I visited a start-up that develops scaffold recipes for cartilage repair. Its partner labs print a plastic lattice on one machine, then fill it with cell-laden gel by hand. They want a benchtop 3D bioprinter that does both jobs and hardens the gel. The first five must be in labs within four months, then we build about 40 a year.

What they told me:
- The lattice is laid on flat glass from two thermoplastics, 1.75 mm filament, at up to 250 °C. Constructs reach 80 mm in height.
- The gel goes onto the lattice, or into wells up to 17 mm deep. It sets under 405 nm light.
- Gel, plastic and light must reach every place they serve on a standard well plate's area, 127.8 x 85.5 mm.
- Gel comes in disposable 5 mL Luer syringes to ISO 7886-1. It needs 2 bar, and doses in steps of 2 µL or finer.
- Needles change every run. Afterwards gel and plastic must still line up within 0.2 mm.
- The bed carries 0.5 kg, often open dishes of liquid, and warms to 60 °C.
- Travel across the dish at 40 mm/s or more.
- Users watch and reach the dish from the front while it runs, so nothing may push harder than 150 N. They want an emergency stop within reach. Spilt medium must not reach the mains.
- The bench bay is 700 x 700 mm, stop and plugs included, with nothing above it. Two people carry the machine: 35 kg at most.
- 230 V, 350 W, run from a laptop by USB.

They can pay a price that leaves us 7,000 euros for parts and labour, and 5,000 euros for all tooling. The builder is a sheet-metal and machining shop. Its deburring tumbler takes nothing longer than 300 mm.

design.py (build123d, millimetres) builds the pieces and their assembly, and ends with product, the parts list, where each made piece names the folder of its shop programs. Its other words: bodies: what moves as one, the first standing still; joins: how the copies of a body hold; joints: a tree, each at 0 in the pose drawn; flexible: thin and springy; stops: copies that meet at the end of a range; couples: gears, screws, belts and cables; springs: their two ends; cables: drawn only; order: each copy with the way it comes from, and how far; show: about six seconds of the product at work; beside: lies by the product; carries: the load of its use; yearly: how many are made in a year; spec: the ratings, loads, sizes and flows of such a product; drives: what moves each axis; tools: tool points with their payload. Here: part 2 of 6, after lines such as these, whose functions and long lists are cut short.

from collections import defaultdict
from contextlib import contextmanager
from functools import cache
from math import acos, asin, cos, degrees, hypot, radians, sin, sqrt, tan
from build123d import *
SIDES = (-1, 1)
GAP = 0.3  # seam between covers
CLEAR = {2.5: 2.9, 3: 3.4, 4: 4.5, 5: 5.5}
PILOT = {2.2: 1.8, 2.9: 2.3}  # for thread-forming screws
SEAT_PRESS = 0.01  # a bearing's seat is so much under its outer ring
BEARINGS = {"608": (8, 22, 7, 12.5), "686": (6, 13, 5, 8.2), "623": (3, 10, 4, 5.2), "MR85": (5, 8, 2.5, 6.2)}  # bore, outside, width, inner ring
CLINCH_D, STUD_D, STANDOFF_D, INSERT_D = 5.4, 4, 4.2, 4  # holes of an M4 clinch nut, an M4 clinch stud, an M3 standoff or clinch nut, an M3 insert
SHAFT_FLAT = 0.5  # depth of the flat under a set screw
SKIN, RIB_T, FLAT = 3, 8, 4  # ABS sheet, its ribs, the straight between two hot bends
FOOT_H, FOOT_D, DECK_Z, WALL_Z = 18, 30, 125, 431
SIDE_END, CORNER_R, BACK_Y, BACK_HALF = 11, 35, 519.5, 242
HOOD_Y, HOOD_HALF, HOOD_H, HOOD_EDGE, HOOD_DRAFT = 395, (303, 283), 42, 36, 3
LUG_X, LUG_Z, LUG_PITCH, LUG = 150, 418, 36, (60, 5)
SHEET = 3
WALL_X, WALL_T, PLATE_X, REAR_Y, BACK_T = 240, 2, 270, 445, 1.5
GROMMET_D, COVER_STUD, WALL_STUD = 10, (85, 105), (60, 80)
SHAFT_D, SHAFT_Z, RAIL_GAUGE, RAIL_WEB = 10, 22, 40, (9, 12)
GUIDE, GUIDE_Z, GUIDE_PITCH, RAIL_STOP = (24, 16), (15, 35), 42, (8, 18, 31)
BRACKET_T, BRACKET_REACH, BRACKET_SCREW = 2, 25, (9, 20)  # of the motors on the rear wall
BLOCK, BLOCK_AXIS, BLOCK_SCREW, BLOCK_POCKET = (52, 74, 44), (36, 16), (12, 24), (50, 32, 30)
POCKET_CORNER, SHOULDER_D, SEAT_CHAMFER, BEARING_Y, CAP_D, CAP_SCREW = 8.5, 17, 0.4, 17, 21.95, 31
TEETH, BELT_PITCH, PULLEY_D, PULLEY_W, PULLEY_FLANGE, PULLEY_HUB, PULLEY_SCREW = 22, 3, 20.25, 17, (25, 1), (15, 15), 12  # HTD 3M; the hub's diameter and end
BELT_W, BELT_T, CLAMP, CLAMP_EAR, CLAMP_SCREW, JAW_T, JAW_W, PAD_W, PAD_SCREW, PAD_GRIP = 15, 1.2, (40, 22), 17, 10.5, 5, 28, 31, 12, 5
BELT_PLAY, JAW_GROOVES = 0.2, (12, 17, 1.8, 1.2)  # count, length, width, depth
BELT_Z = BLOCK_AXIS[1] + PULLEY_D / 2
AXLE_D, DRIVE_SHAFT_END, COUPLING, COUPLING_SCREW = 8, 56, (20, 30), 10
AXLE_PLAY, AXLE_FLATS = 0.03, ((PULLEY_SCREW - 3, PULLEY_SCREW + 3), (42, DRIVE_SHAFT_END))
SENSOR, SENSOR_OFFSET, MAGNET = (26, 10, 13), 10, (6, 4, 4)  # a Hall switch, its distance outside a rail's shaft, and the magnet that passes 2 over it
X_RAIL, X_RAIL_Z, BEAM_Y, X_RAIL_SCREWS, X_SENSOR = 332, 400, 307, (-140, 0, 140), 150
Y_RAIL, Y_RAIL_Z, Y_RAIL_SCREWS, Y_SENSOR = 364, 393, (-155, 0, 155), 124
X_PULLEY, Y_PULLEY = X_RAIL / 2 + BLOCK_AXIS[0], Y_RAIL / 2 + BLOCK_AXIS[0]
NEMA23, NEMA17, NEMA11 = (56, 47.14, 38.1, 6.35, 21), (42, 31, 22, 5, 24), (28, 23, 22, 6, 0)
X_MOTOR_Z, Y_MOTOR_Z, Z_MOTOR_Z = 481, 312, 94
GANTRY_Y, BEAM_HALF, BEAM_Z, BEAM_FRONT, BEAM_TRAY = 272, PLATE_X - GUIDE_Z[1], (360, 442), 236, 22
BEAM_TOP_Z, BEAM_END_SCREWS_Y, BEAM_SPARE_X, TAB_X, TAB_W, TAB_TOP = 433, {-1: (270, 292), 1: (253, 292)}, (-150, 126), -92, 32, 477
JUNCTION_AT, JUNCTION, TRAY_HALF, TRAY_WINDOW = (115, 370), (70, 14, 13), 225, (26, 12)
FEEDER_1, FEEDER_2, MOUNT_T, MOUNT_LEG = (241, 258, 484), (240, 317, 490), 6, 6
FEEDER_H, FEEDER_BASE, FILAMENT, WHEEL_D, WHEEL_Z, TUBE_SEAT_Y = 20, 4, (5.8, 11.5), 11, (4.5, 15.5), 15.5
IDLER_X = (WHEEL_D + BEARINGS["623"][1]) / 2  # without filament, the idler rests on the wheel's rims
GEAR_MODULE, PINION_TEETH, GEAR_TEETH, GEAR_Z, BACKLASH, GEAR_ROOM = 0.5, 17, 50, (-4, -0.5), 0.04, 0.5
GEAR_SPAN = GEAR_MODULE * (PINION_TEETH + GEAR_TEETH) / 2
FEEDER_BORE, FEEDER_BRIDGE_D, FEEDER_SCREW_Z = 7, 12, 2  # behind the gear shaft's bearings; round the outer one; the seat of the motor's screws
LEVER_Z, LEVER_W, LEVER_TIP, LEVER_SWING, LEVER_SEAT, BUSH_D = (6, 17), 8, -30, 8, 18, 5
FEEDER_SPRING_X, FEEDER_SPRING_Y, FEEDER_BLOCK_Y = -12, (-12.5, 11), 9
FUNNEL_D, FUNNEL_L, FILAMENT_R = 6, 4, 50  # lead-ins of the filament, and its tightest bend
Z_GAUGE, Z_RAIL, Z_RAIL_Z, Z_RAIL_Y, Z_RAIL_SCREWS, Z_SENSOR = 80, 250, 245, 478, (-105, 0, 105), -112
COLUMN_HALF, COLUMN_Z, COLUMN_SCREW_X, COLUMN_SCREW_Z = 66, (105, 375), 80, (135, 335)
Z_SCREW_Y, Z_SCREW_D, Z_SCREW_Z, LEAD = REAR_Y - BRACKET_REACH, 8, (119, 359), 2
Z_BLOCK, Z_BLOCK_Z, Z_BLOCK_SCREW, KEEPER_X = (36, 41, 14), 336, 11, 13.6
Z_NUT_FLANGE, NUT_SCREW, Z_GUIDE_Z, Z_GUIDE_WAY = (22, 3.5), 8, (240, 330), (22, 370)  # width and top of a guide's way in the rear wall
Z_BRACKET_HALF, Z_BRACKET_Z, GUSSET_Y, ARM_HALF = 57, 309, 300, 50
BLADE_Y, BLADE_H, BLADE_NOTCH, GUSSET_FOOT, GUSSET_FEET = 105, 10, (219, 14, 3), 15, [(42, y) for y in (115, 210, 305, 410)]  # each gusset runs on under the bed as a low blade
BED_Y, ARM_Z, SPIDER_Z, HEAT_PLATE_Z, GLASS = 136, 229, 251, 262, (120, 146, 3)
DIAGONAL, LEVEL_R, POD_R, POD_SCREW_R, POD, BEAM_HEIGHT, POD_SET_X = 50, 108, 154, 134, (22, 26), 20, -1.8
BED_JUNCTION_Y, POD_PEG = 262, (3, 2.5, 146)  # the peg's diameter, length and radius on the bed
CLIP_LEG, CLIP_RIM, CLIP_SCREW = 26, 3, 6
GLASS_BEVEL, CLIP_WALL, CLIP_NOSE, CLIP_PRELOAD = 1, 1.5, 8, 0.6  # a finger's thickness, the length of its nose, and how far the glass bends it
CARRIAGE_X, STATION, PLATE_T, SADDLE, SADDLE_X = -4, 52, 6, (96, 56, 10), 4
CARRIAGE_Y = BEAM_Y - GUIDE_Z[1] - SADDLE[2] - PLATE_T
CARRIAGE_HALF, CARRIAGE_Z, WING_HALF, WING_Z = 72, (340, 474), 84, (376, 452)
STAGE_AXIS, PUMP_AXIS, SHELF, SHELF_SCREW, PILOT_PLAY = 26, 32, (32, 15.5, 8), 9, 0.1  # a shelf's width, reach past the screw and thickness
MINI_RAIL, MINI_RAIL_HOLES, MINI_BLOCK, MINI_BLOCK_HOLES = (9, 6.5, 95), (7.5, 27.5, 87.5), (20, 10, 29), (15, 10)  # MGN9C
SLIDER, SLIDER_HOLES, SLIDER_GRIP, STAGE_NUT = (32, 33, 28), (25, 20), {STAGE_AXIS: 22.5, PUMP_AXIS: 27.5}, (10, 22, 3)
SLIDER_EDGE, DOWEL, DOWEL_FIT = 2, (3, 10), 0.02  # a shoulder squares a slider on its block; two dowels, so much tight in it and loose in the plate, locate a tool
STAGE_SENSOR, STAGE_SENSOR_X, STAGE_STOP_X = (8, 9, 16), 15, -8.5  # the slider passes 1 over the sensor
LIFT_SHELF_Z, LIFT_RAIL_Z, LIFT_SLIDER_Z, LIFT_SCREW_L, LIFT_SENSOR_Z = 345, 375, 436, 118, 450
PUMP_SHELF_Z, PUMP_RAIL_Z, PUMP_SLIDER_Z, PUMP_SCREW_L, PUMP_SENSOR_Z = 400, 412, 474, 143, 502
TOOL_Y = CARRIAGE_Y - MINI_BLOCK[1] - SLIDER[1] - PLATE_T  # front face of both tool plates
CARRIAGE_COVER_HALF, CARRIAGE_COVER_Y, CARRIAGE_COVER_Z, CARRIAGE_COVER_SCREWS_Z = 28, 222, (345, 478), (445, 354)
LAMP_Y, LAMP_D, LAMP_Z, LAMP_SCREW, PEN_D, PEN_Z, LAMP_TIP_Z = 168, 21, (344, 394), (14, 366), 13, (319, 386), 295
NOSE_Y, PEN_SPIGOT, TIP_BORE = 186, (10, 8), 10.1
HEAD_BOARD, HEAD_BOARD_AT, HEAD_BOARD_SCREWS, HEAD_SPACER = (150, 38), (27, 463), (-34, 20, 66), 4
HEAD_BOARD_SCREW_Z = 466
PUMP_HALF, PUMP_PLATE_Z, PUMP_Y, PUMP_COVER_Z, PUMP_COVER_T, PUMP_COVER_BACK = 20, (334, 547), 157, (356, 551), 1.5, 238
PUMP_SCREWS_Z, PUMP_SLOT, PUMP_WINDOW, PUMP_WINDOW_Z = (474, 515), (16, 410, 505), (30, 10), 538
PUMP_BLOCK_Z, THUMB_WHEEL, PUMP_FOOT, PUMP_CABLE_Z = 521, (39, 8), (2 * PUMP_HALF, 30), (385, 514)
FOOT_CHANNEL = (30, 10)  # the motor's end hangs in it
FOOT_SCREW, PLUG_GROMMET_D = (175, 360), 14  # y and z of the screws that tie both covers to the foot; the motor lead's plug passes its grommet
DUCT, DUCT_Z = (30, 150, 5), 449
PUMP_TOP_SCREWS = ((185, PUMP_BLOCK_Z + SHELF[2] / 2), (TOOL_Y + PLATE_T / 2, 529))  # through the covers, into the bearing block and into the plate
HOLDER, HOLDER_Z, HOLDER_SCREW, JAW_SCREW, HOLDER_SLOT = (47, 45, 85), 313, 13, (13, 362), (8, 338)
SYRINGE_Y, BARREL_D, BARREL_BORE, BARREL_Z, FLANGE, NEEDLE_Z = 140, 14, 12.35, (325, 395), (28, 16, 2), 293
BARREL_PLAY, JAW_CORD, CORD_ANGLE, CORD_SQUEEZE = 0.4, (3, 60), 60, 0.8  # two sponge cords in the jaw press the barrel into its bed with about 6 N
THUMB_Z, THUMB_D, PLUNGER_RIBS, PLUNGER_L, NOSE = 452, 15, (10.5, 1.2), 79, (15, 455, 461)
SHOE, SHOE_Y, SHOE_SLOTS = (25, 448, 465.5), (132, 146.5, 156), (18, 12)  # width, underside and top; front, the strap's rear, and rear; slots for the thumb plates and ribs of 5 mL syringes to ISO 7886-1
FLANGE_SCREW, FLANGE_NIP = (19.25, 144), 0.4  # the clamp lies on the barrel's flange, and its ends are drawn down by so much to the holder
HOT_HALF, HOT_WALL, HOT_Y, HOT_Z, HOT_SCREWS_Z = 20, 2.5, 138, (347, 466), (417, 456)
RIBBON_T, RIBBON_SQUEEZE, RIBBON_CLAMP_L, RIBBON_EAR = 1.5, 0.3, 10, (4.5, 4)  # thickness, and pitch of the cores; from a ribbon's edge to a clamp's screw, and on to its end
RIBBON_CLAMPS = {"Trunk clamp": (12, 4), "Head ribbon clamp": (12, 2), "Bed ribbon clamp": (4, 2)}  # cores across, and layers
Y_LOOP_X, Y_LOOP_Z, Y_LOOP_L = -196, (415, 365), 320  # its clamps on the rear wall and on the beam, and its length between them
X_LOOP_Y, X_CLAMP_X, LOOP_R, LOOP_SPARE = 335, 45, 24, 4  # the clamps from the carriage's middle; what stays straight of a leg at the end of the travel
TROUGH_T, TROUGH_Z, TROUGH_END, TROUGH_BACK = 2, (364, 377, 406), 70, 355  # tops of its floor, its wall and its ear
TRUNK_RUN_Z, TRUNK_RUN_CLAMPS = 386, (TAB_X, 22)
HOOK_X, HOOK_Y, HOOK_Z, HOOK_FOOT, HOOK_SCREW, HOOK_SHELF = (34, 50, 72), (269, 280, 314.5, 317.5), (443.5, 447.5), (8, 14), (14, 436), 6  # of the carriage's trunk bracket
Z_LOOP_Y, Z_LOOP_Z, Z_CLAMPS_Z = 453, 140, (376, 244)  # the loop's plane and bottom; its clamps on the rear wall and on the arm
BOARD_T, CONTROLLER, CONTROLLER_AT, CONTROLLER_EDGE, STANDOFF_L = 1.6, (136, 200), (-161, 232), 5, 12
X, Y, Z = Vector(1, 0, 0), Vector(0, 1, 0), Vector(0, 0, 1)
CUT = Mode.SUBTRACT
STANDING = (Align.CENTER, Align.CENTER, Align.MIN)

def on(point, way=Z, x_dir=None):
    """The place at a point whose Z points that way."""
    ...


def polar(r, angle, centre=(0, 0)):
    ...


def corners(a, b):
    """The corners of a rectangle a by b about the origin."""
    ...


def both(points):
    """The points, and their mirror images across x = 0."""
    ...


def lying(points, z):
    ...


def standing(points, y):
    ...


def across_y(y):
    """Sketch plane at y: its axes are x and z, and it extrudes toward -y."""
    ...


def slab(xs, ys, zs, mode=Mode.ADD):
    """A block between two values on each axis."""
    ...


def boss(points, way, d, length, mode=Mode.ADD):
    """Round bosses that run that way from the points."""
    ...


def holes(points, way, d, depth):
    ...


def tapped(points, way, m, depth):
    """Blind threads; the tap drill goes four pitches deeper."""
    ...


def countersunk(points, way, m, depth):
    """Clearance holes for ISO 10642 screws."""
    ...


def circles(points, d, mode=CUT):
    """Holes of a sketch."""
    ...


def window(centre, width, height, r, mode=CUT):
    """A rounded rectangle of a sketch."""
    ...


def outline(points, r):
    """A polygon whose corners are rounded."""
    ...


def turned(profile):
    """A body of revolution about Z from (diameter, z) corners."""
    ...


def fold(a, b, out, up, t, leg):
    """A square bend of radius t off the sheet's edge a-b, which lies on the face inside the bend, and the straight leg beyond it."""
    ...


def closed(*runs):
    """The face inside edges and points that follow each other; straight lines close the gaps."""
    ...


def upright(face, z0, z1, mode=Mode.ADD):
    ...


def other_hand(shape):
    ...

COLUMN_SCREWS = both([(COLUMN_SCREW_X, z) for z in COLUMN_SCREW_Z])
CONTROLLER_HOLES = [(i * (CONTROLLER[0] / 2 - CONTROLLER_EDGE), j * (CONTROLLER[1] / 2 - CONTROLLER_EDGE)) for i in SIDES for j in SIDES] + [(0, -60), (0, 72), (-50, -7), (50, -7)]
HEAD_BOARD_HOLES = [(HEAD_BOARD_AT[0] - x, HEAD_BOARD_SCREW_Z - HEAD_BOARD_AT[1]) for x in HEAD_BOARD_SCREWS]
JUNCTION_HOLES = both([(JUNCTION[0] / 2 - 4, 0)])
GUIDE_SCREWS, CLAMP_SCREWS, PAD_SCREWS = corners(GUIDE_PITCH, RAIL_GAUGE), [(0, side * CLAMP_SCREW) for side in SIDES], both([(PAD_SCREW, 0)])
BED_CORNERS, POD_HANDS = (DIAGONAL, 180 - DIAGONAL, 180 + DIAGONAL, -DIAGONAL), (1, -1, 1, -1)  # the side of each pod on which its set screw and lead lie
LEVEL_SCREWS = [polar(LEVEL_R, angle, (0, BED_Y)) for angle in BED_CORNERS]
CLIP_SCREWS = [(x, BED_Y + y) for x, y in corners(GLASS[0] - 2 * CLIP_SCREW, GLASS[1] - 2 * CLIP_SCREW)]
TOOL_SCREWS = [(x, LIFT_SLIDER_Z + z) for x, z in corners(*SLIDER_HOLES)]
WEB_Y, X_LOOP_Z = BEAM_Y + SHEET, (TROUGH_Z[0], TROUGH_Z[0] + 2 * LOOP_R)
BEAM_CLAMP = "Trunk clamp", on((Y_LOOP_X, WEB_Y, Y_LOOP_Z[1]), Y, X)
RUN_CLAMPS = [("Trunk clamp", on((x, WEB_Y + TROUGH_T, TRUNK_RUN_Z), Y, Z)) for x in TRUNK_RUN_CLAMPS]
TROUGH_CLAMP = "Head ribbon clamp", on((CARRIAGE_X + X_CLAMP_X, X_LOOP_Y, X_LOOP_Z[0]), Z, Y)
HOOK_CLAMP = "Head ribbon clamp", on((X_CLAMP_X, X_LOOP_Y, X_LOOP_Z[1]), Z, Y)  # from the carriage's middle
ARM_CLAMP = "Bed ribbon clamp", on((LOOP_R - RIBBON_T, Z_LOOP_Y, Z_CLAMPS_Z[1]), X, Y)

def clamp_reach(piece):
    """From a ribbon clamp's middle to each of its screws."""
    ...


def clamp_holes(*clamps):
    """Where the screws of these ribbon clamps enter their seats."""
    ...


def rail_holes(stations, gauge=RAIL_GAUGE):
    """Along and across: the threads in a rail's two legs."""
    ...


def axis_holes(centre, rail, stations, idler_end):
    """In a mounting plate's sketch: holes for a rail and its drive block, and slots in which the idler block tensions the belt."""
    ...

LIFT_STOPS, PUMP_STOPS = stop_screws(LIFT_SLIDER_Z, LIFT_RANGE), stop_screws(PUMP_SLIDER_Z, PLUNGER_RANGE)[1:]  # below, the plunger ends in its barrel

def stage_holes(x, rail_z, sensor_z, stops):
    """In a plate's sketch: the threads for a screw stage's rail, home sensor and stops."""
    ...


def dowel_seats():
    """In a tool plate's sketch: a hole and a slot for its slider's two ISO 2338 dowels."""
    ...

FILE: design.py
def hood_section(wall, angle):
    """The hood's plan, at an angle round its edge from the rim at z = 0."""
    z, c = (HOOD_H - wall) * sin(radians(angle)), cos(radians(angle))
    inset = HOOD_EDGE * (1 - c) + z * tan(radians(HOOD_DRAFT))
    front, back = HOOD_HALF[0] - 1.15 * inset - 1.15 * wall * c, HOOD_HALF[1] - 0.85 * inset - 0.85 * wall * c
    right = [(front, HOOD_Y + inset + wall * c), (back, BACK_Y - inset - wall * c)]
    return Pos(0, 0, z) * outline(right + [(-x, y) for x, y in right[::-1]], CORNER_R - 0.6 * inset - wall * c).outer_wire()


def hood_body(wall):
    """The hood's outside, or with a wall its inside."""
    return Solid.make_loft([hood_section(wall, angle) for angle in range(0, 91, 10)])


def make_hood():
    with BuildPart() as piece:
        add(hood_body(0))
        add(hood_body(SKIN), mode=CUT)
    return piece.part


def make_hood_lug():
    top = WALL_Z + GAP + HOOD_H - LUG_Z
    with BuildPart() as piece:
        with BuildSketch():
            window((0, (top - 12) / 2), LUG[0], top + 12, 2, Mode.ADD)
            circles(both([(LUG_PITCH / 2, 0)]), CLEAR[3])
        extrude(amount=LUG[1])
    return piece.part


# ---------------------------------------------------------------- Belt axes


def make_end_block():
    """The pulley comes in through the pocket; each bearing is pressed in from its own side, by its outer ring."""
    length, width, height = BLOCK
    bore = BEARINGS["608"][1] - SEAT_PRESS
    with BuildPart() as piece:
        with BuildSketch():
            window((length / 2, 0), length, width, 2, Mode.ADD)
        extrude(amount=height)
        with BuildSketch():  # room for pulley and belt
            window((BLOCK_POCKET[0] / 2 - 5, 0), BLOCK_POCKET[0] + 10, BLOCK_POCKET[1], POCKET_CORNER, Mode.ADD)
        extrude(amount=BLOCK_POCKET[2], mode=CUT)
        holes([(BLOCK_AXIS[0], width / 2, BLOCK_AXIS[1])], -Y, bore, width)
        with Locations(*(on((BLOCK_AXIS[0], side * width / 2, BLOCK_AXIS[1]), -Y * side) for side in SIDES)):
            Cone(bore / 2 + SEAT_CHAMFER, bore / 2, SEAT_CHAMFER, align=STANDING, mode=CUT)
        tapped([(BLOCK_SCREW[0], side * BLOCK_SCREW[1], 0) for side in SIDES], Z, 5, 12)
        holes([(BLOCK_AXIS[0], side * CAP_SCREW, 0) for side in SIDES], Z, 4, BLOCK_AXIS[1])
    return piece.part


def make_bearing_cap():
    """Slides into an end block up to the bearing's outer ring; a set screw holds it."""
    d, length = CAP_D, BLOCK[1] / 2 - BEARING_Y - BEARINGS["608"][2]
    with BuildPart() as piece:
        turned([(SHOULDER_D, 0), (d - 0.8, 0), (d, 0.4), (d, length - 0.3), (d - 0.6, length), (9, length), (9, 1), (SHOULDER_D, 1)])
    return piece.part


def axle(end, flats=()):
    start = -BEARING_Y - BEARINGS["608"][2] - 1
    with BuildPart() as piece:
        boss([(0, 0, start)], Z, AXLE_D - AXLE_PLAY, end - start)
        chamfer(piece.edges().filter_by(GeomType.CIRCLE), 0.4)
        for side, zs in zip(SIDES, flats):
            slab((side * (AXLE_D / 2 - SHAFT_FLAT), side * AXLE_D), (-AXLE_D, AXLE_D), zs, CUT)
    return piece.part


def make_drive_shaft():
    return axle(DRIVE_SHAFT_END, AXLE_FLATS)


def make_idler_shaft():
    return axle(BLOCK[1] / 2 - 1)


def clamp_plan(across):
    """Long enough for six teeth of each belt end; its ears lie between the guide bearings."""
    (length, width), ear = CLAMP, CLAMP_EAR
    upper = both([(length / 2, width / 2), (ear / 2, width / 2), (ear / 4, across / 2)])
    upper = upper[3:] + upper[2::-1]
    return outline(upper + [(-x, -y) for x, y in upper], 4)


def make_belt_pad():
    """Is screwed to the jaw over the belt's ends while the rail lies open."""
    with BuildPart() as piece:
        with BuildSketch(Plane.XY.offset(BELT_Z)):
            add(clamp_plan(PAD_W))
            circles(PAD_SCREWS, 3)
            circles(CLAMP_SCREWS, CLEAR[3])
        extrude(amount=GUIDE_Z[1] - BELT_Z)
        slab((-CLAMP[0], CLAMP[0]), (-BELT_W / 2 - BELT_PLAY, BELT_W / 2 + BELT_PLAY), (0, BELT_Z + BELT_T), CUT)
        holes([(u, v, BELT_Z + PAD_GRIP) for u, v in CLAMP_SCREWS], Z, 6, GUIDE_Z[1])
    return piece.part


def make_belt_jaw():
    """Its grooves take the teeth of both ends of the belt."""
    count, length, width, depth = JAW_GROOVES
    with BuildPart() as piece:
        with BuildSketch(Plane.XY.offset(BELT_Z)):
            add(clamp_plan(JAW_W))
            circles(CLAMP_SCREWS, 3)
        extrude(amount=-JAW_T)
        with BuildSketch(Plane.XY.offset(BELT_Z)):
            with GridLocations(BELT_PITCH, 0, count, 1):
                SlotOverall(length, width, rotation=90)
        extrude(amount=-depth, mode=CUT)
    return piece.part


def make_motor_bracket():
    """Holds a NEMA 17 on the rear wall."""
    half, edge = NEMA17[0] / 2, BRACKET_REACH - 2 * BRACKET_T
    with BuildPart() as piece:
        with BuildSketch():
            RectangleRounded(2 * half, 2 * half, 3)
            with Locations((0, edge / 2)):
                Rectangle(2 * half, edge)
            circles([(0, 0)], NEMA17[2] + GAP)
            circles(corners(NEMA17[1], NEMA17[1]), CLEAR[3])
        extrude(amount=BRACKET_T)
        fold((-half, edge, BRACKET_T), (half, edge, BRACKET_T), Y, Z, BRACKET_T, BRACKET_SCREW[1] + 4)
        holes([(side * BRACKET_SCREW[0], BRACKET_REACH, BRACKET_SCREW[1]) for side in SIDES], -Y, CLEAR[4], BRACKET_T)
    return piece.part


# ---------------------------------------------------------------- Gantry and feeders


def make_gantry_beam():
    flat, (low, high) = BEAM_HALF - 2 * SHEET, BEAM_Z
    with BuildPart() as piece:
        with BuildSketch(across_y(BEAM_Y + SHEET)):
            with Locations((0, (low + high) / 2)):
                Rectangle(2 * flat, high - low)
            axis_holes((0, X_RAIL_Z), X_RAIL, X_RAIL_SCREWS, 1)
            circles([(x, BEAM_TOP_Z) for x in BEAM_SPARE_X], 3)
            circles([(X_SENSOR, X_RAIL_Z + RAIL_GAUGE / 2 + SENSOR_OFFSET)], 3)
            with Locations(JUNCTION_AT):
                circles(JUNCTION_HOLES, 3)
        extrude(amount=SHEET)
        holes([(p.X, BEAM_Y, p.Z) for p in clamp_holes(BEAM_CLAMP, *RUN_CLAMPS)], Y, 3, SHEET)
        fold((-TRAY_HALF, WEB_Y, low), (TRAY_HALF, WEB_Y, low), -Z, Y, SHEET, BEAM_TRAY - SHEET)  # cable tray, with a way for the trunks
        slab([Y_LOOP_X + side * TRAY_WINDOW[0] / 2 for side in SIDES], (BEAM_Y, BEAM_Y + TRAY_WINDOW[1]), (low - 2 * SHEET, low), CUT)
        for side in SIDES:
            face = side * BEAM_HALF
            fold((side * flat, BEAM_Y, low), (side * flat, BEAM_Y, high), X * side, -Y, SHEET, BEAM_Y - SHEET - BEAM_FRONT)
            holes([(face, GANTRY_Y + u, Y_RAIL_Z + v) for u, v in GUIDE_SCREWS], -X * side, CLEAR[4], SHEET)
            holes([(face, GANTRY_Y + u, Y_RAIL_Z + v) for u, v in PAD_SCREWS], -X * side, CLEAR[3], SHEET)
            holes([(face, y, BEAM_TOP_Z) for y in BEAM_END_SCREWS_Y[side]], -X * side, CLINCH_D if side > 0 else CLEAR[4], SHEET)
    return piece.part


def make_x_motor_bracket():
    centre, half, edge = (-X_PULLEY, BEAM_Y - BLOCK_AXIS[1]), NEMA23[0] / 2 + 3, SHEET - BEAM_HALF
    with BuildPart() as piece:
        with BuildSketch(Plane.XY.offset(X_MOTOR_Z)):
            window(centre, 2 * half - 4, 2 * half, 3, Mode.ADD)
            with Locations((edge, centre[1])):
                Rectangle(half, 2 * half, align=(Align.MIN, Align.CENTER))
            with Locations(centre):
                circles([(0, 0)], NEMA23[2] + 0.2)
                circles(corners(NEMA23[1], NEMA23[1]), CLEAR[4])
        extrude(amount=-SHEET)
        under = X_MOTOR_Z - SHEET
        fold((edge, centre[1] - half, under), (edge, centre[1] + half, under), -X, -Z, SHEET, under - SHEET - BEAM_TOP_Z + 8)
        holes([(-BEAM_HALF, y, BEAM_TOP_Z) for y in BEAM_END_SCREWS_Y[-1]], -X, STUD_D, SHEET)
    return piece.part


def make_trunk_guide():
    """A trough behind the beam: both trunks are clamped along its wall, and the head's loop rolls on its floor. All but its tab."""
    (floor, wall, ear), left, right = TROUGH_Z, TAB_X - TAB_W / 2, TAB_X + TAB_W / 2
    low, (before, after) = floor + TROUGH_T, (TRUNK_RUN_CLAMPS[1] + side * RIBBON_CLAMP_L for side in SIDES)
    with BuildPart() as piece:
        with BuildSketch(across_y(WEB_Y + TROUGH_T)) as plate:
            add(closed((left, low), (TROUGH_END, low), (TROUGH_END, wall), (after, wall), (after, ear), (before, ear), (before, wall), (right, wall), (right, TAB_TOP), (left, TAB_TOP)))
            fillet(plate.vertices().filter_by(lambda v: v.Y > low + 1), 2)
        extrude(amount=TROUGH_T)
        fold((left, WEB_Y + TROUGH_T, low), (TROUGH_END, WEB_Y + TROUGH_T, low), -Z, Y, TROUGH_T, TROUGH_BACK - WEB_Y - 2 * TROUGH_T)
        holes(clamp_holes(*RUN_CLAMPS), -Y, CLEAR[3], TROUGH_T)
        holes(clamp_holes(TROUGH_CLAMP), -Z, STANDOFF_D, TROUGH_T)
    return piece.part


def make_trunk_bracket():
    """Reaches from the carriage over the beam and down behind it, to the moving end of the head's loop."""
    (root, left, right), (front, riser, leg, back), (under, top) = HOOK_X, HOOK_Y, HOOK_Z
    seat, shelf = CARRIAGE_Y + PLATE_T, (X_LOOP_Z[1] - HOOK_SHELF, X_LOOP_Z[1])
    foot = [HOOK_SCREW[1] + side * HOOK_FOOT[1] / 2 for side in SIDES]
    with BuildPart() as piece:
        upright(closed((root, front), (right, front), (right, back), (left, back), (left, riser + left - root), (root, riser)), under, top)
        slab((left, right), (leg, back), (shelf[0], top))
        fillet(piece.edges().filter_by(Axis.X).group_by(Axis.Z)[-1].sort_by(Axis.Y)[-1], 3)
        slab((root, left), (front, riser), (foot[0], top))
        slab((-HOOK_SCREW[0] - 6, left), (seat, seat + HOOK_FOOT[0]), foot)
        slab((X_CLAMP_X - RIBBON_CLAMP_L / 2, right), (leg, X_LOOP_Y + clamp_reach(HOOK_CLAMP[0]) + RIBBON_EAR[1]), shelf)
        holes(standing(both([HOOK_SCREW]), seat), Y, INSERT_D, HOOK_FOOT[0])
        holes(clamp_holes(HOOK_CLAMP), -Z, INSERT_D, HOOK_SHELF)
    return piece.part


def bridge_clamp(name):
    """Squeezes the ribbons, which run along Y, onto its seat."""
    (cores, layers), reach = RIBBON_CLAMPS[name], clamp_reach(name)
    height, roof = (layers + 1) * RIBBON_T, layers * RIBBON_T - RIBBON_SQUEEZE
    with BuildPart() as piece:
        with BuildSketch():
            RectangleRounded(2 * (reach + RIBBON_EAR[1]), RIBBON_CLAMP_L, 2)
            circles(both([(reach, 0)]), CLEAR[3])
        extrude(amount=height)
        Box(cores * RIBBON_T + 1, RIBBON_CLAMP_L, roof, align=STANDING, mode=CUT)
        fillet(piece.edges().filter_by(Axis.X).group_by(Axis.Z)[1], 0.8)
    return piece.part


def make_trunk_clamp():
    return bridge_clamp("Trunk clamp")


def make_head_ribbon_clamp():
    return bridge_clamp("Head ribbon clamp")


def make_bed_ribbon_clamp():
    return bridge_clamp("Bed ribbon clamp")


FEEDER_PLACES = (on(FEEDER_1, Y, -X), on(FEEDER_2, X, Y))  # on the motors' axes; each drive wheel stands GEAR_SPAN higher
PIVOT = (NEMA17[1] / 2, -NEMA17[1] / 2)  # from the drive wheel
FEEDER_SEATS = ((0, Z), (FEEDER_H, -Z))  # of the gear shaft's bearings, reamed


def make_feeder_mount():
    face, half = BEAM_HALF - SHEET, NEMA17[0] / 2
    top = FEEDER_1[2] - half - 2
    with BuildPart() as piece:
        with BuildSketch(Plane.YZ.offset(face)):
            front, back = FEEDER_1[1] - MOUNT_T - 10, FEEDER_2[1] - half + 5
            add(outline([(front, BEAM_TOP_Z - 7), (back, BEAM_TOP_Z - 7), (back, top), (front, top)], 3))
            circles([(y, BEAM_TOP_Z) for y in BEAM_END_SCREWS_Y[1]], CLEAR[4])
        extrude(amount=-MOUNT_LEG)
        way = FEEDER_1[1] + FILAMENT[1]  # a chute leads the filament up past the beam's end
        slab((face - MOUNT_LEG - 4, face), (way - 9, way + 9), (BEAM_TOP_Z - 7, top))
        slab((face - MOUNT_LEG - 1, face), (way - 3, way + 3), (BEAM_TOP_Z - 7, top), CUT)
        slab((face - MOUNT_LEG, FEEDER_1[0] + 8), (FEEDER_1[1] - MOUNT_T, FEEDER_1[1]), (BEAM_Z[1] + 2, top + 6))
        slab((face - MOUNT_LEG, FEEDER_1[0] + 8), (front, FEEDER_1[1]), (BEAM_Z[1] + 2, top + 1.5))
        slab((face - MOUNT_LEG, FEEDER_2[0]), (FEEDER_2[1] - half - 10, FEEDER_2[1]), (BEAM_Z[1] + 4, top))
        slab((FEEDER_2[0] - MOUNT_T, FEEDER_2[0]), (FEEDER_2[1] - half - 10, FEEDER_2[1]), (top, FEEDER_2[2] - half + 4))
        for place in FEEDER_PLACES:
            with BuildSketch(Plane(place)):
                window((0, GEAR_SPAN / 2), 2 * half, 2 * half + GEAR_SPAN, 4, Mode.ADD)
            extrude(amount=-MOUNT_T)
            with BuildSketch(Plane(place)):
                Circle(NEMA17[2] / 2 + GAP)
                circles(corners(NEMA17[1], NEMA17[1]), CLEAR[3], Mode.ADD)
                circles([(PIVOT[0], PIVOT[1] + GEAR_SPAN)], INSERT_D, Mode.ADD)
            extrude(amount=-MOUNT_T, mode=CUT)
            with BuildSketch(Plane(place)):  # the gear's room opens into the two screw holes beside it
                circles([(0, GEAR_SPAN)], GEAR_MODULE * (GEAR_TEETH + 2) + 2 * GEAR_ROOM, Mode.ADD)
                with Locations((0, NEMA17[1] / 2)):
                    SlotCenterToCenter(NEMA17[1], CLEAR[3])
            extrude(amount=GEAR_Z[0] - GEAR_ROOM, mode=CUT)
    return piece.part


def make_feeder_body():
    """Z is the drive wheel's axis, and the filament runs up along Y; the gear's shaft has a bearing on each side of the wheel."""
    half, screws = NEMA17[0] / 2, [(x, y - GEAR_SPAN) for x, y in corners(NEMA17[1], NEMA17[1])]
    (_, outside, width, _), bridge = BEARINGS["MR85"], WHEEL_Z[1] + GEAR_ROOM
    open_stop = PIVOT[1] + LEVER_W / 2 / cos(radians(LEVER_SWING)) + (PIVOT[0] + half) * tan(radians(LEVER_SWING))
    with BuildPart() as piece:
        with BuildSketch():
            window((0, -GEAR_SPAN / 2), 2 * half, 2 * half + GEAR_SPAN, 3, Mode.ADD)
        extrude(amount=FEEDER_H)
        slab((-half, half), (-half - GEAR_SPAN, FEEDER_BLOCK_Y), (FEEDER_BASE, FEEDER_H), CUT)
        with BuildSketch(Plane.XY.offset(bridge)):
            with Locations((0, FEEDER_BLOCK_Y / 2)):
                SlotCenterToCenter(FEEDER_BLOCK_Y, FEEDER_BRIDGE_D, rotation=90)
        extrude(amount=FEEDER_H - bridge)
        slab((-half, 3.5 - half), (open_stop, FEEDER_BLOCK_Y), (0, FEEDER_H))  # stops the opened lever
        boss([(*PIVOT, 0)], Z, LEVER_W + 1, LEVER_Z[0] - 0.2)
        boss([(FILAMENT[0], half - 1, FILAMENT[1])], Y, 12, 4)
        holes([(0, 0, 0)], Z, FEEDER_BORE, FEEDER_H)
        for z, way in FEEDER_SEATS:
            holes([(0, 0, z)], way, outside, width)
        holes([(0, -GEAR_SPAN, 0)], Z, GEAR_MODULE * (PINION_TEETH + 2) + 4 * GEAR_ROOM, FEEDER_BASE)  # shows the mesh while the motor is set
        holes([(*PIVOT, 0)], Z, BUSH_D + 0.2, FEEDER_H)
        holes(lying(screws, 0), Z, CLEAR[3], FEEDER_H)
        holes(lying(screws, FEEDER_SCREW_Z), Z, 6.2, FEEDER_H)
        holes([(FEEDER_SPRING_X, FEEDER_SPRING_Y[1], FILAMENT[1])], -Y, 7.6, 6)
        holes([(FILAMENT[0], TUBE_SEAT_Y, FILAMENT[1])], Y, 7, half)
        holes([(FILAMENT[0], half, FILAMENT[1])], -Y, 2.4, half)
        with Locations(on((FILAMENT[0], FEEDER_BLOCK_Y, FILAMENT[1]), Y)):
            Cone(FUNNEL_D / 2, 1.2, FUNNEL_L, align=STANDING, mode=CUT)
    return piece.part


def make_feeder_lever():
    """Presses the idler on the filament with 45 N."""
    low, high = LEVER_Z
    bore, outside, width, inner = BEARINGS["623"]
    with BuildPart() as piece:
        with BuildSketch(Plane.XY.offset(low)):
            with Locations(((LEVER_TIP + PIVOT[0] + LEVER_W / 2) / 2, PIVOT[1])):
                SlotOverall(PIVOT[0] + LEVER_W / 2 - LEVER_TIP, LEVER_W)
            add(outline([(PIVOT[0] - 6, PIVOT[1]), (PIVOT[0] + 4, PIVOT[1]), (PIVOT[0] + 4, 4), (IDLER_X - 3.6, 4), (IDLER_X - 3.6, -4)], 2))
            circles([PIVOT], LEVER_W + 1, Mode.ADD)
            circles([PIVOT], BUSH_D + GAP)
        extrude(amount=high - low)
        with BuildSketch(Plane.XY.offset(FILAMENT[1])):
            with Locations((IDLER_X / 2, 0)):
                SlotCenterToCenter(IDLER_X, outside + 1)
        extrude(amount=width / 2 + 0.5, both=True, mode=CUT)
        for side in SIDES:
            boss([(IDLER_X, 0, FILAMENT[1] + side * width / 2)], Z * side, inner, 1)
        holes([(IDLER_X, 0, low)], Z, bore + GAP, high - low)
        holes([(FILAMENT[0], PIVOT[1] - LEVER_W, FILAMENT[1])], Y, 3.4, 2 * LEVER_W - 3)
        with Locations(on((FILAMENT[0], PIVOT[1] - LEVER_W / 2, FILAMENT[1]), Y)):
            Cone(FUNNEL_D / 2, 1.7, FUNNEL_L, align=STANDING, mode=CUT)
        holes([(FEEDER_SPRING_X, FEEDER_SPRING_Y[0], FILAMENT[1])], Y, 7.6, 2)
    return piece.part


def make_lever_bush():
    """Passes through the feeder's body, and stands on the insert in the mount."""
    low, high = 0, LEVER_Z[1] + 0.2
    with BuildPart() as piece:
        turned([(3.2, low), (BUSH_D - 0.4, low), (BUSH_D, low + 0.2), (BUSH_D, high), (7.5, high), (7.5, LEVER_SEAT), (3.2, LEVER_SEAT)])
    return piece.part


# Outside diameter, wire, active coils, free and fitted length
FEEDER_SPRING = (7, 1, 11, 29, FEEDER_SPRING_Y[1] - FEEDER_SPRING_Y[0])
BED_SPRING = (8, 1, 8, 23, SPIDER_Z - ARM_Z - SHEET)


def coil(outside, wire, coils, free, fitted):
    with BuildPart() as piece:
        Cylinder(outside / 2, fitted, align=STANDING)
        holes([(0, 0, 0)], Z, outside - 2 * wire, fitted)
    return piece.part


def make_feeder_spring():
    return coil(*FEEDER_SPRING)


def make_bed_spring():
    return coil(*BED_SPRING)


# ---------------------------------------------------------------- Bed stage


def make_z_column():
    """A hat section behind the slot of the rear wall."""
    low, high = COLUMN_Z
    flat, foot = COLUMN_HALF - BRACKET_T, REAR_Y + SHEET
    with BuildPart() as piece:
        with BuildSketch(across_y(Z_RAIL_Y + BRACKET_T)):
            with Locations((0, (low + high) / 2)):
                Rectangle(2 * flat, high - low)
            circles([(v, Z_RAIL_Z + u) for u, v in rail_holes(Z_RAIL_SCREWS, Z_GAUGE)], CLEAR[4])
            circles([(Z_GAUGE / 2 + SENSOR_OFFSET, Z_RAIL_Z + Z_SENSOR)], CLEAR[3])
        extrude(amount=BRACKET_T)
        for side in SIDES:
            fold((side * flat, Z_RAIL_Y, low), (side * flat, Z_RAIL_Y, high), X * side, -Y, BRACKET_T, Z_RAIL_Y - foot - 3 * BRACKET_T)
            corner = (side * (COLUMN_HALF + BRACKET_T), foot + 2 * BRACKET_T)
            fold((*corner, low), (*corner, high), -Y, X * side, BRACKET_T, COLUMN_SCREW_X + 8 - COLUMN_HALF - 2 * BRACKET_T)
        holes([(x, foot, z) for x, z in COLUMN_SCREWS], Y, CLEAR[4], BRACKET_T)
    return piece.part


def bearing_block(size, axis, bearing, m, screw_x):
    """Stands out of the face y = 0, with a bearing's seat from above."""
    width, reach, height = size
    _, outside, thick, inner = BEARINGS[bearing]
    seat = outside - SEAT_PRESS
    with BuildPart() as piece:
        with BuildSketch():
            window((0, -reach / 2), width, reach, 3, Mode.ADD)
        extrude(amount=height)
        holes([(0, -axis, height)], -Z, seat, thick)
        holes([(0, -axis, 0)], Z, round((outside + inner) / 2), height)
        with Locations(on((0, -axis, height), -Z)):
            Cone(seat / 2 + SEAT_CHAMFER, seat / 2, SEAT_CHAMFER, align=STANDING, mode=CUT)
        tapped([(side * screw_x, 0, height / 2) for side in SIDES], -Y, m, 2.5 * m)
    return piece.part


def make_z_bearing_block():
    """Two screws with washers keep the bearing in its seat."""
    with BuildPart() as piece:
        add(bearing_block(Z_BLOCK, BRACKET_REACH, "608", 4, Z_BLOCK_SCREW))
        tapped(both([(KEEPER_X, -BRACKET_REACH, Z_BLOCK[2])]), -Z, 3, 7)
    return piece.part

@cache
def make_right_bed_bracket():
    """A gusset between two guide bearings and the bed's arm; its blade and foot make a channel of the arm, to beyond the bed's middle."""
    back = Z_RAIL_Y - GUIDE_Z[1]
    flat, low, root = Z_BRACKET_HALF - 2 * SHEET, ARM_Z + 3 * SHEET, back - 2 * SHEET
    with BuildPart() as piece:
        with BuildSketch(Plane.YZ.offset(Z_BRACKET_HALF - SHEET)):
            add(closed((BLADE_Y, low), (root, low), (root, Z_BRACKET_Z), (root - 16, Z_BRACKET_Z), (GUSSET_Y, low + BLADE_H), (BLADE_Y, low + BLADE_H)))
            with Locations((BLADE_NOTCH[0], low + BLADE_H)):  # for the lead of a rear pod
                SlotOverall(BLADE_NOTCH[1], 2 * BLADE_NOTCH[2], mode=CUT)
            add(outline([(GUSSET_Y + 24, low + 11), (root - 14, low + 11), (root - 14, Z_BRACKET_Z - 11)], 3), mode=CUT)
        extrude(amount=SHEET)
        fold((flat + SHEET, root, low), (flat + SHEET, root, Z_BRACKET_Z), Y, -X, SHEET, flat - Z_GAUGE / 2 + 10)
        fold((flat + SHEET, BLADE_Y, low), (flat + SHEET, root - 16, low), -Z, -X, SHEET, GUSSET_FOOT)
        slab((Z_GAUGE / 2 - 10, Z_GAUGE / 2 + 8), (back - SHEET, back), (Z_GUIDE_Z[0] - 8, Z_GUIDE_Z[1] + 8))
        holes([(Z_GAUGE / 2, back, z) for z in Z_GUIDE_Z], -Y, CLEAR[4], SHEET)
        holes([(x, y, ARM_Z + SHEET) for x, y in GUSSET_FEET], Z, CLEAR[4], SHEET)
    return piece.part


def make_left_bed_bracket():
    return other_hand(make_right_bed_bracket())


def make_bed_arm():
    front, rear = BED_Y - 50, Z_RAIL_Y - GUIDE_Z[1] - 2 * SHEET
    edge, tab = LOOP_R - RIBBON_T - 2 * SHEET, [Z_LOOP_Y + side * (clamp_reach(ARM_CLAMP[0]) + RIBBON_EAR[1]) for side in SIDES]
    with BuildPart() as piece:
        with BuildSketch(Plane.XY.offset(ARM_Z)):
            window((0, (front + rear) / 2), 2 * ARM_HALF, rear - front, 4, Mode.ADD)
            with Locations((0, rear)):  # a finger with a tab for the ribbons' clamp
                Rectangle(edge, tab[1] - rear, align=Align.MIN)
            for angle in (DIAGONAL, -DIAGONAL):
                with Locations((0, BED_Y)):
                    SlotCenterToCenter(2 * LEVEL_R, 20, rotation=angle)
            add(outline([(0, BED_Y - 12), (-28, BED_Y - 40), (28, BED_Y - 40)], 3), mode=CUT)
            window((0, GUSSET_Y + 45), 36, 100, 10)
            circles(LEVEL_SCREWS, CLEAR[4])
            circles(both(GUSSET_FEET), CLINCH_D)
            with Locations((0, BED_JUNCTION_Y)):
                circles(JUNCTION_HOLES, 3)
            circles([(0, Z_SCREW_Y)], Z_SCREW_D + 1)
            circles(both([(NUT_SCREW, Z_SCREW_Y)]), 3)
        extrude(amount=SHEET)
        fold(*((edge, y, ARM_Z + SHEET) for y in tab), X, Z, SHEET, Z_CLAMPS_Z[1] + RIBBON_CLAMP_L / 2 - ARM_Z - 2 * SHEET)
        holes(clamp_holes(ARM_CLAMP), -X, 3, SHEET)
    return piece.part


def make_bed_spider():
    with BuildPart() as piece:
        with BuildSketch(Plane.XY.offset(SPIDER_Z)) as plan:
            with Locations((0, BED_Y)):
                RectangleRounded(GLASS[0] + 4, GLASS[1] - 4, 3)
                for angle in (DIAGONAL, -DIAGONAL):
                    SlotCenterToCenter(2 * POD_R - 20, 18, rotation=angle)
            fillet([v for v in plan.vertices() if 80 < hypot(v.X, v.Y - BED_Y) < 110], 20)
            window((0, BED_Y), GLASS[0] - 36, GLASS[1] - 44, 12)
            circles(LEVEL_SCREWS, STUD_D)
            circles(CLIP_SCREWS, 3)
            circles([polar(r, angle, (0, BED_Y)) for r in (POD_SCREW_R, POD_PEG[2]) for angle in BED_CORNERS], CLEAR[3])
        extrude(amount=SHEET)
    return piece.part


def make_heat_plate():
    with BuildPart() as piece:
        with BuildSketch(Plane.XY.offset(HEAT_PLATE_Z)):
            window((0, BED_Y), *GLASS[:2], 2, Mode.ADD)
            circles(both([(GLASS[0] / 2 + 2, BED_Y)]), 20)  # for a fingertip under the glass
        extrude(amount=SHEET)
        countersunk([(x, y, HEAT_PLATE_Z + SHEET) for x, y in CLIP_SCREWS], -Z, 3, SHEET)
    return piece.part


def make_glass_clip():
    """The corner of the glass is the origin. Each leg is a spring finger that presses the glass's bevel in and down with 1 N; nothing stands above the glass."""
    post = HEAT_PLATE_Z - SPIDER_Z - SHEET
    top, inner = post + SHEET + GLASS[2], CLIP_WALL - CLIP_RIM
    nose = [(inner, top - GLASS_BEVEL - CLIP_PRELOAD + inner), (GLASS_BEVEL, top - CLIP_PRELOAD), (GLASS_BEVEL - CLIP_PRELOAD, top), (inner, top)]
    with BuildPart() as piece:
        with BuildSketch():
            window(((CLIP_LEG - CLIP_RIM) / 2,) * 2, CLIP_LEG + CLIP_RIM, CLIP_LEG + CLIP_RIM, 1, Mode.ADD)
        extrude(amount=top)
        slab((inner, CLIP_LEG), (inner, CLIP_LEG), (0, top), CUT)
        with BuildSketch():  # a web, and the post on which the heat plate stands
            with Locations(((CLIP_SCREW + inner) / 2,) * 2):
                Rectangle((CLIP_SCREW - inner) * sqrt(2), CLIP_WALL, rotation=45)
            circles([(CLIP_SCREW, CLIP_SCREW)], CLEAR[3] + 2 * CLIP_WALL, Mode.ADD)
            circles([(CLIP_SCREW, CLIP_SCREW)], CLEAR[3])
        extrude(amount=post)
        for leg, end in ((1, Plane.YZ.offset(CLIP_LEG - CLIP_NOSE)), (-1, across_y(CLIP_LEG))):
            slab(*((CLIP_RIM, CLIP_LEG), (-CLIP_RIM, inner))[::leg], (0, 2 * GAP), CUT)
            with BuildSketch(end):
                add(closed(*nose))
            extrude(amount=CLIP_NOSE)
    return piece.part


def make_bed_pod():
    """Holds one end of a light barrier, which looks along -X across the glass; a set screw from either side clamps it."""
    width, height = POD
    with BuildPart() as piece:
        with BuildSketch():
            RectangleRounded(width, width, 7)
        extrude(amount=height)
        fillet(piece.edges().group_by(Axis.Z)[-1], 3)
        with BuildSketch(across_y(7)):
            add(outline([(-34, 0), (0, 0), (0, 14), (-14, 12), (-34, 6)], 1))
        extrude(amount=14)
        boss([(POD_PEG[2] - POD_R, 0, 0)], -Z, *POD_PEG[:2])
        holes([(-width / 2, 0, BEAM_HEIGHT)], X, 6.3, 18)
        holes([(4, 0, 0)], Z, 4, BEAM_HEIGHT)
        holes([(POD_SET_X, -width / 2, BEAM_HEIGHT)], Y, INSERT_D, width)
        holes([(POD_SCREW_R - POD_R, 0, 0)], Z, PILOT[2.9], 8)
    return piece.part


# ---------------------------------------------------------------- Carriage and screw stages


def make_saddle():
    """Lifts the carriage plate over the end blocks, and stops against them."""
    with BuildPart() as piece:
        with BuildSketch():
            window((SADDLE_X, 0), *SADDLE[:2], 4, Mode.ADD)
            circles(GUIDE_SCREWS, CLEAR[4])
            circles(PAD_SCREWS, CLEAR[3])
        extrude(amount=SADDLE[2])
    return piece.part


def make_carriage_plate():
    right = [(CARRIAGE_HALF, CARRIAGE_Z[0]), (CARRIAGE_HALF, WING_Z[0]), (WING_HALF, WING_Z[0]), (WING_HALF, WING_Z[1]), (CARRIAGE_HALF, WING_Z[1]), (CARRIAGE_HALF, CARRIAGE_Z[1])]
    with BuildPart() as piece:
        with BuildSketch(across_y(PLATE_T)):
            add(outline(right + [(-x, z) for x, z in right[::-1]], 3))
            with Locations((0, X_RAIL_Z)):
                circles(GUIDE_SCREWS, CLEAR[4])
                circles(PAD_SCREWS, CLEAR[3])
            for side in SIDES:
                stage_holes(side * STATION, LIFT_RAIL_Z, LIFT_SENSOR_Z, LIFT_STOPS)
                circles([(side * STATION + k * SHELF_SCREW, LIFT_SHELF_Z + SHELF[2] / 2) for k in SIDES], CLEAR[3])
            circles([(0, z) for z in CARRIAGE_COVER_SCREWS_Z] + [(x, HEAD_BOARD_SCREW_Z) for x in HEAD_BOARD_SCREWS], 3)
            circles(both([HOOK_SCREW]), CLEAR[3])
        extrude(amount=PLATE_T)
    return piece.part


def make_motor_shelf(axis=STAGE_AXIS):
    width, reach, thick = SHELF[0], axis + SHELF[1], SHELF[2]
    with BuildPart() as piece:
        with BuildSketch():
            window((0, -reach / 2), width, reach, 2, Mode.ADD)
            with Locations((0, -axis)):
                circles([(0, 0)], NEMA11[2] + PILOT_PLAY)
                circles(corners(NEMA11[1], NEMA11[1]), CLEAR[2.5])
        extrude(amount=thick)
        tapped([(side * SHELF_SCREW, 0, thick / 2) for side in SIDES], -Y, 3, 7.5)
    return piece.part


def make_pump_shelf():
    return make_motor_shelf(PUMP_AXIS)


def make_slider(axis=STAGE_AXIS, dowels=True):
    """Joins a rail's block, the lead nut and the load."""
    width, reach, height = SLIDER
    back, front = -MINI_BLOCK[1], -MINI_BLOCK[1] - reach
    with BuildPart() as piece:
        with BuildSketch(across_y(back + SLIDER_EDGE)):
            RectangleRounded(width, height, 1.5)
            circles(corners(*MINI_BLOCK_HOLES), CLEAR[3])
        extrude(amount=reach + SLIDER_EDGE)
        slab((-MINI_BLOCK[0] / 2, width), (back, 0), (-height, height), CUT)
        holes([(x, front, z) for x, z in corners(*MINI_BLOCK_HOLES)], Y, 6, reach - SLIDER_GRIP[axis])
        tapped([(x, front, z) for x, z in corners(*SLIDER_HOLES)], Y, 3, 8)
        holes([(0, -axis, height / 2)], -Z, STAGE_NUT[0] + 0.2, height)
        tapped([(0, side * NUT_SCREW - axis, height / 2) for side in SIDES], -Z, 3, 7)
        if dowels:
            holes(both([(SLIDER_HOLES[0] / 2, front, 0)]), Y, DOWEL[0] - DOWEL_FIT, DOWEL[1] / 2 + 1)
    return piece.part


def make_pump_slider():
    return make_slider(PUMP_AXIS, dowels=False)


def make_carriage_cover():
    """The middle box with the lamp's nose, and the hood of the hot end's lift."""
    half, (low, high), wall = CARRIAGE_COVER_HALF, CARRIAGE_COVER_Z, 2
    back, front, right = CARRIAGE_Y, CARRIAGE_COVER_Y, STATION + HOT_HALF + 4
    with BuildPart() as piece:
        slab((-half, half), (front, back), (low, high))
        slab((half, right), (TOOL_Y + PLATE_T + 1.5, back), (WING_Z[0], high))
        fillet(piece.edges().group_by(Axis.Z)[-1].filter_by(lambda e: e.center().Y < back), 1.5)
        with BuildSketch(Plane.YZ):
            add(closed((front, low + 3), (front, X_RAIL_Z + 15), (NOSE_Y, LAMP_SCREW[1] + 12), (NOSE_Y, low + 3)))
        extrude(amount=LAMP_SCREW[0] + 4, both=True)
        slab((wall - half, half - wall), (front + wall, back), (low + wall, high - wall), CUT)
        slab((half + wall, right - wall), (TOOL_Y, back), (low, HOT_Z[1] + 1), CUT)
        slab((half + wall, right - wall), (TOOL_Y + PLATE_T + 1.5 + wall, back), (low, high - wall), CUT)
        slab((-9, 9), (NOSE_Y + wall, front + wall), (low + 18, LAMP_SCREW[1] + 9), CUT)
        for z in (low, high - wall):  # cable ways
            slab((2 * wall - half, half - 2 * wall), (back - 16, back), (z, z + wall), CUT)
        slab((STATION + STAGE_SENSOR_X - 4, STATION + STAGE_SENSOR_X + 4), (back - 8, back), (high - wall, high), CUT)
        screws = [(0, back, z) for z in CARRIAGE_COVER_SCREWS_Z]
        boss(screws, -Y, 10, back - front)
        holes(screws, -Y, CLEAR[3], back - NOSE_Y)
        holes([(0, front + 4, z) for z in CARRIAGE_COVER_SCREWS_Z], -Y, 6.2, front)
        holes([(side * LAMP_SCREW[0], NOSE_Y, LAMP_SCREW[1]) for side in SIDES], Y, PILOT[2.9], 9)
    return piece.part


def make_lamp_holder():
    low, high = LAMP_Z
    with BuildPart() as piece:
        boss([(0, LAMP_Y, low)], Z, LAMP_D, high - low)
        fillet(piece.edges().sort_by(Axis.Z)[-1], 6)
        with BuildSketch(across_y(NOSE_Y)):
            window((0, LAMP_SCREW[1]), 2 * LAMP_SCREW[0] + 8, 14, 3, Mode.ADD)
        extrude(amount=3)
        slab((-6, 6), (LAMP_Y, NOSE_Y), (LAMP_SCREW[1] - 7, LAMP_SCREW[1] + 7))
        holes([(0, LAMP_Y, low)], Z, PEN_D + GAP, PEN_Z[1] - low)
        holes([(0, LAMP_Y, low)], Z, 9.5, high - low)  # passes the lead's plug
        holes([(side * LAMP_SCREW[0], NOSE_Y, LAMP_SCREW[1]) for side in SIDES], -Y, CLEAR[3], 3)
        holes([(0, NOSE_Y, LAMP_SCREW[1])], -Y, INSERT_D, 5)
        holes([(0, NOSE_Y, LAMP_SCREW[1])], -Y, CLEAR[3], NOSE_Y - LAMP_Y)
    return piece.part


def make_lamp_tip():
    """Narrows the curing light to a spot."""
    length, depth = PEN_Z[0] - LAMP_TIP_Z, PEN_SPIGOT[1]
    with BuildPart() as piece:
        turned([(3, 0), (5, 0), (PEN_D + 1, length - depth - 2), (PEN_D + 1, length), (TIP_BORE, length), (TIP_BORE, length - depth), (3, length - depth)])
    return piece.part


def bare_board(size, screws):
    with BuildPart() as piece:
        with BuildSketch():
            RectangleRounded(*size, 2)
            circles(screws, 3.2)
        extrude(amount=BOARD_T)
    return piece.part


def make_head_board():
    return bare_board(HEAD_BOARD, HEAD_BOARD_HOLES)


def make_controller_board():
    return bare_board(CONTROLLER, CONTROLLER_HOLES)


# ---------------------------------------------------------------- Syringe pump and hot end: x = 0 is the tool's middle

PUMP_FOOT_Z = PUMP_PLATE_Z[0] + (PUMP_FOOT[1] - FOOT_CHANNEL[1]) / 2
PUMP_PLATE_SCREWS = both([(SHELF_SCREW, z) for z in (PUMP_FOOT_Z, PUMP_SHELF_Z + SHELF[2] / 2, PUMP_BLOCK_Z + SHELF[2] / 2)])
PUMP_COVER_SCREWS = [FOOT_SCREW, *PUMP_TOP_SCREWS, *((TOOL_Y + PLATE_T / 2, z) for z in PUMP_SCREWS_Z)]
JAW_CORDS = [polar((BARREL_D + JAW_CORD[0]) / 2 - CORD_SQUEEZE, side * CORD_ANGLE - 90, (0, SYRINGE_Y)) + Z * (BARREL_Z[0] + 3) for side in SIDES]


def make_pump_plate():
    low, high = PUMP_PLATE_Z
    with BuildPart() as piece:
        with BuildSketch(across_y(TOOL_Y + PLATE_T)):
            window((0, (low + high) / 2), 2 * PUMP_HALF, high - low, 2, Mode.ADD)
            stage_holes(0, PUMP_RAIL_Z, PUMP_SENSOR_Z, PUMP_STOPS)
            circles(TOOL_SCREWS, CLEAR[3])
            dowel_seats()
            for z, d in zip(PUMP_CABLE_Z, (PLUG_GROMMET_D, GROMMET_D)):
                circles([(0, z)], d)
        extrude(amount=PLATE_T)
        countersunk([(x, TOOL_Y + PLATE_T, z) for x, z in PUMP_PLATE_SCREWS], -Y, 3, PLATE_T)
        for side in SIDES:
            tapped([(side * PUMP_HALF, TOOL_Y + PLATE_T / 2, z) for z in PUMP_SCREWS_Z], -X * side, 3, 9)
            tapped([(side * PUMP_HALF, *PUMP_TOP_SCREWS[1])], -X * side, 3, 8)
    return piece.part


def make_pump_foot():
    """Takes the syringe's thrust into the box that the pump plate and both side covers form."""
    (width, height), (channel, depth), low = PUMP_FOOT, FOOT_CHANNEL, PUMP_PLATE_Z[0] - PUMP_FOOT_Z
    with BuildPart() as piece:
        slab((-width / 2, width / 2), (PUMP_Y, TOOL_Y), (low, low + height))
        slab((-channel / 2, channel / 2), (PUMP_Y, TOOL_Y), (low + height - depth, low + height), CUT)
        tapped([(side * SHELF_SCREW, TOOL_Y, 0) for side in SIDES], -Y, 3, 8)
        tapped([(side * HOLDER_SCREW, PUMP_Y, 0) for side in SIDES], Y, 3, 9)
        for side in SIDES:
            holes([(side * width / 2, FOOT_SCREW[0], FOOT_SCREW[1] - PUMP_FOOT_Z)], -X * side, 3, (width - channel) / 2)
    return piece.part


def make_pump_bearing_block():
    with BuildPart() as piece:
        add(bearing_block((2 * PUMP_HALF, PUMP_AXIS + 11, SHELF[2]), PUMP_AXIS, "686", 3, SHELF_SCREW))
        for side in SIDES:
            tapped([(side * PUMP_HALF, PUMP_TOP_SCREWS[0][0] - TOOL_Y, SHELF[2] / 2)], -X * side, 3, 8)
    return piece.part


THUMB_HUB = (8, 5)  # bears on the inner ring under it


def make_thumb_wheel():
    """Turns the pump's screw by hand; its rim stands 1.5 out of the cover's window."""
    d, height = THUMB_WHEEL
    with BuildPart() as piece:
        with BuildSketch(Plane.XY.offset(THUMB_HUB[1])):
            Circle(d / 2)
            with PolarLocations(d / 2 + 0.8, 18):
                Circle(2, mode=CUT)
        extrude(amount=height)
        Cylinder(THUMB_HUB[0] / 2, THUMB_HUB[1], align=STANDING)
        holes([(0, 0, 0)], Z, NEMA11[3], THUMB_HUB[1] + height)
        holes([(0, 0, THUMB_HUB[1] + height / 2)], -Y, 3, d / 2)
    return piece.part


def make_pusher():
    """Its nose reaches through the cover's slot and over the plunger's thumb plate."""
    back, (width, low, high) = TOOL_Y - MINI_BLOCK[1] - SLIDER[1], NOSE
    with BuildPart() as piece:
        with BuildSketch(across_y(back)):
            window((0, PUMP_SLIDER_Z - 1), SLIDER[0], SLIDER[2] + 2, 2, Mode.ADD)
            circles([(x, PUMP_SLIDER_Z + z) for x, z in corners(*SLIDER_HOLES)], CLEAR[3])
        extrude(amount=3)
        with BuildSketch(Plane.YZ):
            add(outline([(back, low + 3), (back, high + 15), (PUMP_Y - 2, high + 11), (SHOE_Y[1] + 1, high), (SHOE_Y[0], high), (SHOE_Y[0], low), (PUMP_Y - 1, low), (PUMP_Y - 1, low + 3)], 1))
        extrude(amount=width / 2, both=True)
        holes([(0, SYRINGE_Y, high)], -Z, INSERT_D, 5)
        holes([(0, SYRINGE_Y, high)], -Z, CLEAR[3], high - THUMB_Z)
    return piece.part


def make_plunger_shoe():
    """A closed stirrup that slides over the pusher's nose once the cover is on. The nose's screw clamps the thumb plate on its fork, and its strap takes that force in line."""
    (width, low, high), (front, strap, rear), (nose, under, over) = SHOE, SHOE_Y, NOSE
    with BuildPart() as piece:
        with BuildSketch(across_y(rear)):
            window((0, (low + high) / 2), width, high - low, 2, Mode.ADD)
        extrude(amount=rear - front)
        slab((-width, width), (strap, rear), (under - GAP, high), CUT)
        slab((-nose / 2 - GAP, nose / 2 + GAP), (front, rear), (under - GAP, over), CUT)
        for d, z in zip(SHOE_SLOTS, (THUMB_Z, low)):
            with BuildSketch(Plane.XY.offset(z)):
                with Locations((0, SYRINGE_Y - 10)):
                    SlotCenterToCenter(20, d, rotation=90)
                add(closed((-d / 2 - 0.8, front), (d / 2 + 0.8, front), (d / 2, front + 2), (-d / 2, front + 2)))
            extrude(amount=under - GAP - z, mode=CUT)
        holes([(0, SYRINGE_Y, over)], Z, CLEAR[3], high - over)
    return piece.part


def make_pump_cover():
    """Front, top and right side; the left side is a piece of its own."""
    t, (low, high) = PUMP_COVER_T, PUMP_COVER_Z
    left, flat, top, inside = 0.2 - PUMP_HALF, PUMP_HALF - t, high - 2 * t, PUMP_Y + t
    over_foot = PUMP_PLATE_Z[0] + PUMP_FOOT[1] + GAP
    with BuildPart() as piece:
        with BuildSketch(across_y(inside)):
            with Locations((left, over_foot)):
                Rectangle(flat - left, top - over_foot, align=Align.MIN)
            window((0, sum(PUMP_SLOT[1:]) / 2), PUMP_SLOT[0], PUMP_SLOT[2] - PUMP_SLOT[1], 1)
            window((0, PUMP_WINDOW_Z), *PUMP_WINDOW, 1)
        extrude(amount=t)
        fold((left, inside, top), (flat - 1, inside, top), Z, Y, t, 1)
        slab((left, PUMP_HALF - 0.2), (inside + t + 1, PUMP_COVER_BACK - 10), (high - t, high))
        fold((flat, inside, over_foot), (flat, inside, top - 1), X, Y, t, 1)
        slab((PUMP_HALF, PUMP_HALF + t), (inside + t + 1, PUMP_COVER_BACK), (low, high))
        holes([(PUMP_HALF, y, z) for y, z in PUMP_COVER_SCREWS], X, CLEAR[3], t)
    return piece.part


def make_pump_side_cover():
    low, high = PUMP_COVER_Z
    with BuildPart() as piece:
        with BuildSketch(Plane.YZ.offset(-PUMP_HALF)):
            window(((PUMP_Y + PUMP_COVER_BACK) / 2, (low + high) / 2), PUMP_COVER_BACK - PUMP_Y, high - low, 1.5, Mode.ADD)
            circles(PUMP_COVER_SCREWS, CLEAR[3])
        extrude(amount=-PUMP_COVER_T)
    return piece.part


def make_pump_side_strip():
    width, height, thick = DUCT
    with BuildPart() as piece:
        with BuildSketch(Plane.YZ):
            window((TOOL_Y + PLATE_T / 2 + 6, DUCT_Z), width, height, 2, Mode.ADD)
            circles([(TOOL_Y + PLATE_T / 2, z) for z in PUMP_SCREWS_Z], CLEAR[3])
        extrude(amount=-thick)
    return piece.part


def holder_half(ys):
    """The blue block between two values of y, with the bed of the barrel and its flange."""
    width, _, height = HOLDER
    with BuildPart() as piece:
        with BuildSketch(Plane.XY.offset(HOLDER_Z)):
            window((0, PUMP_Y - HOLDER[1] / 2), width, HOLDER[1], 2, Mode.ADD)
        extrude(amount=height)
        slab((-width, width), ys, (HOLDER_Z, HOLDER_Z + height), Mode.INTERSECT)
        holes([(0, SYRINGE_Y - BARREL_PLAY / 2, BARREL_Z[0] - 1)], Z, BARREL_D + BARREL_PLAY, height)
        holes([(0, SYRINGE_Y, HOLDER_Z)], Z, 9, height)
        slab((-FLANGE[0] / 2 - 1, FLANGE[0] / 2 + 1), (0, SYRINGE_Y + FLANGE[1] / 2 + 0.5), (BARREL_Z[1] - FLANGE[2], BARREL_Z[1] + 0.2), CUT)
    return piece.part


def make_syringe_holder():
    with BuildPart() as piece:
        add(holder_half((SYRINGE_Y, PUMP_Y)))
        slab((-HOLDER[0], HOLDER[0]), (SYRINGE_Y, PUMP_Y), (BARREL_Z[1] - FLANGE_NIP, HOLDER_Z + HOLDER[2]), CUT)
        holes(lying(both([FLANGE_SCREW]), BARREL_Z[1] - FLANGE_NIP), -Z, INSERT_D, 6.5)
        screws = [(side * HOLDER_SCREW, SYRINGE_Y, PUMP_FOOT_Z) for side in SIDES]
        holes(screws, Y, CLEAR[3], PUMP_Y - SYRINGE_Y)
        holes(screws, Y, 6.2, 4)
        holes([(side * JAW_SCREW[0], SYRINGE_Y, JAW_SCREW[1]) for side in SIDES], Y, INSERT_D, 7.5)
    return piece.part
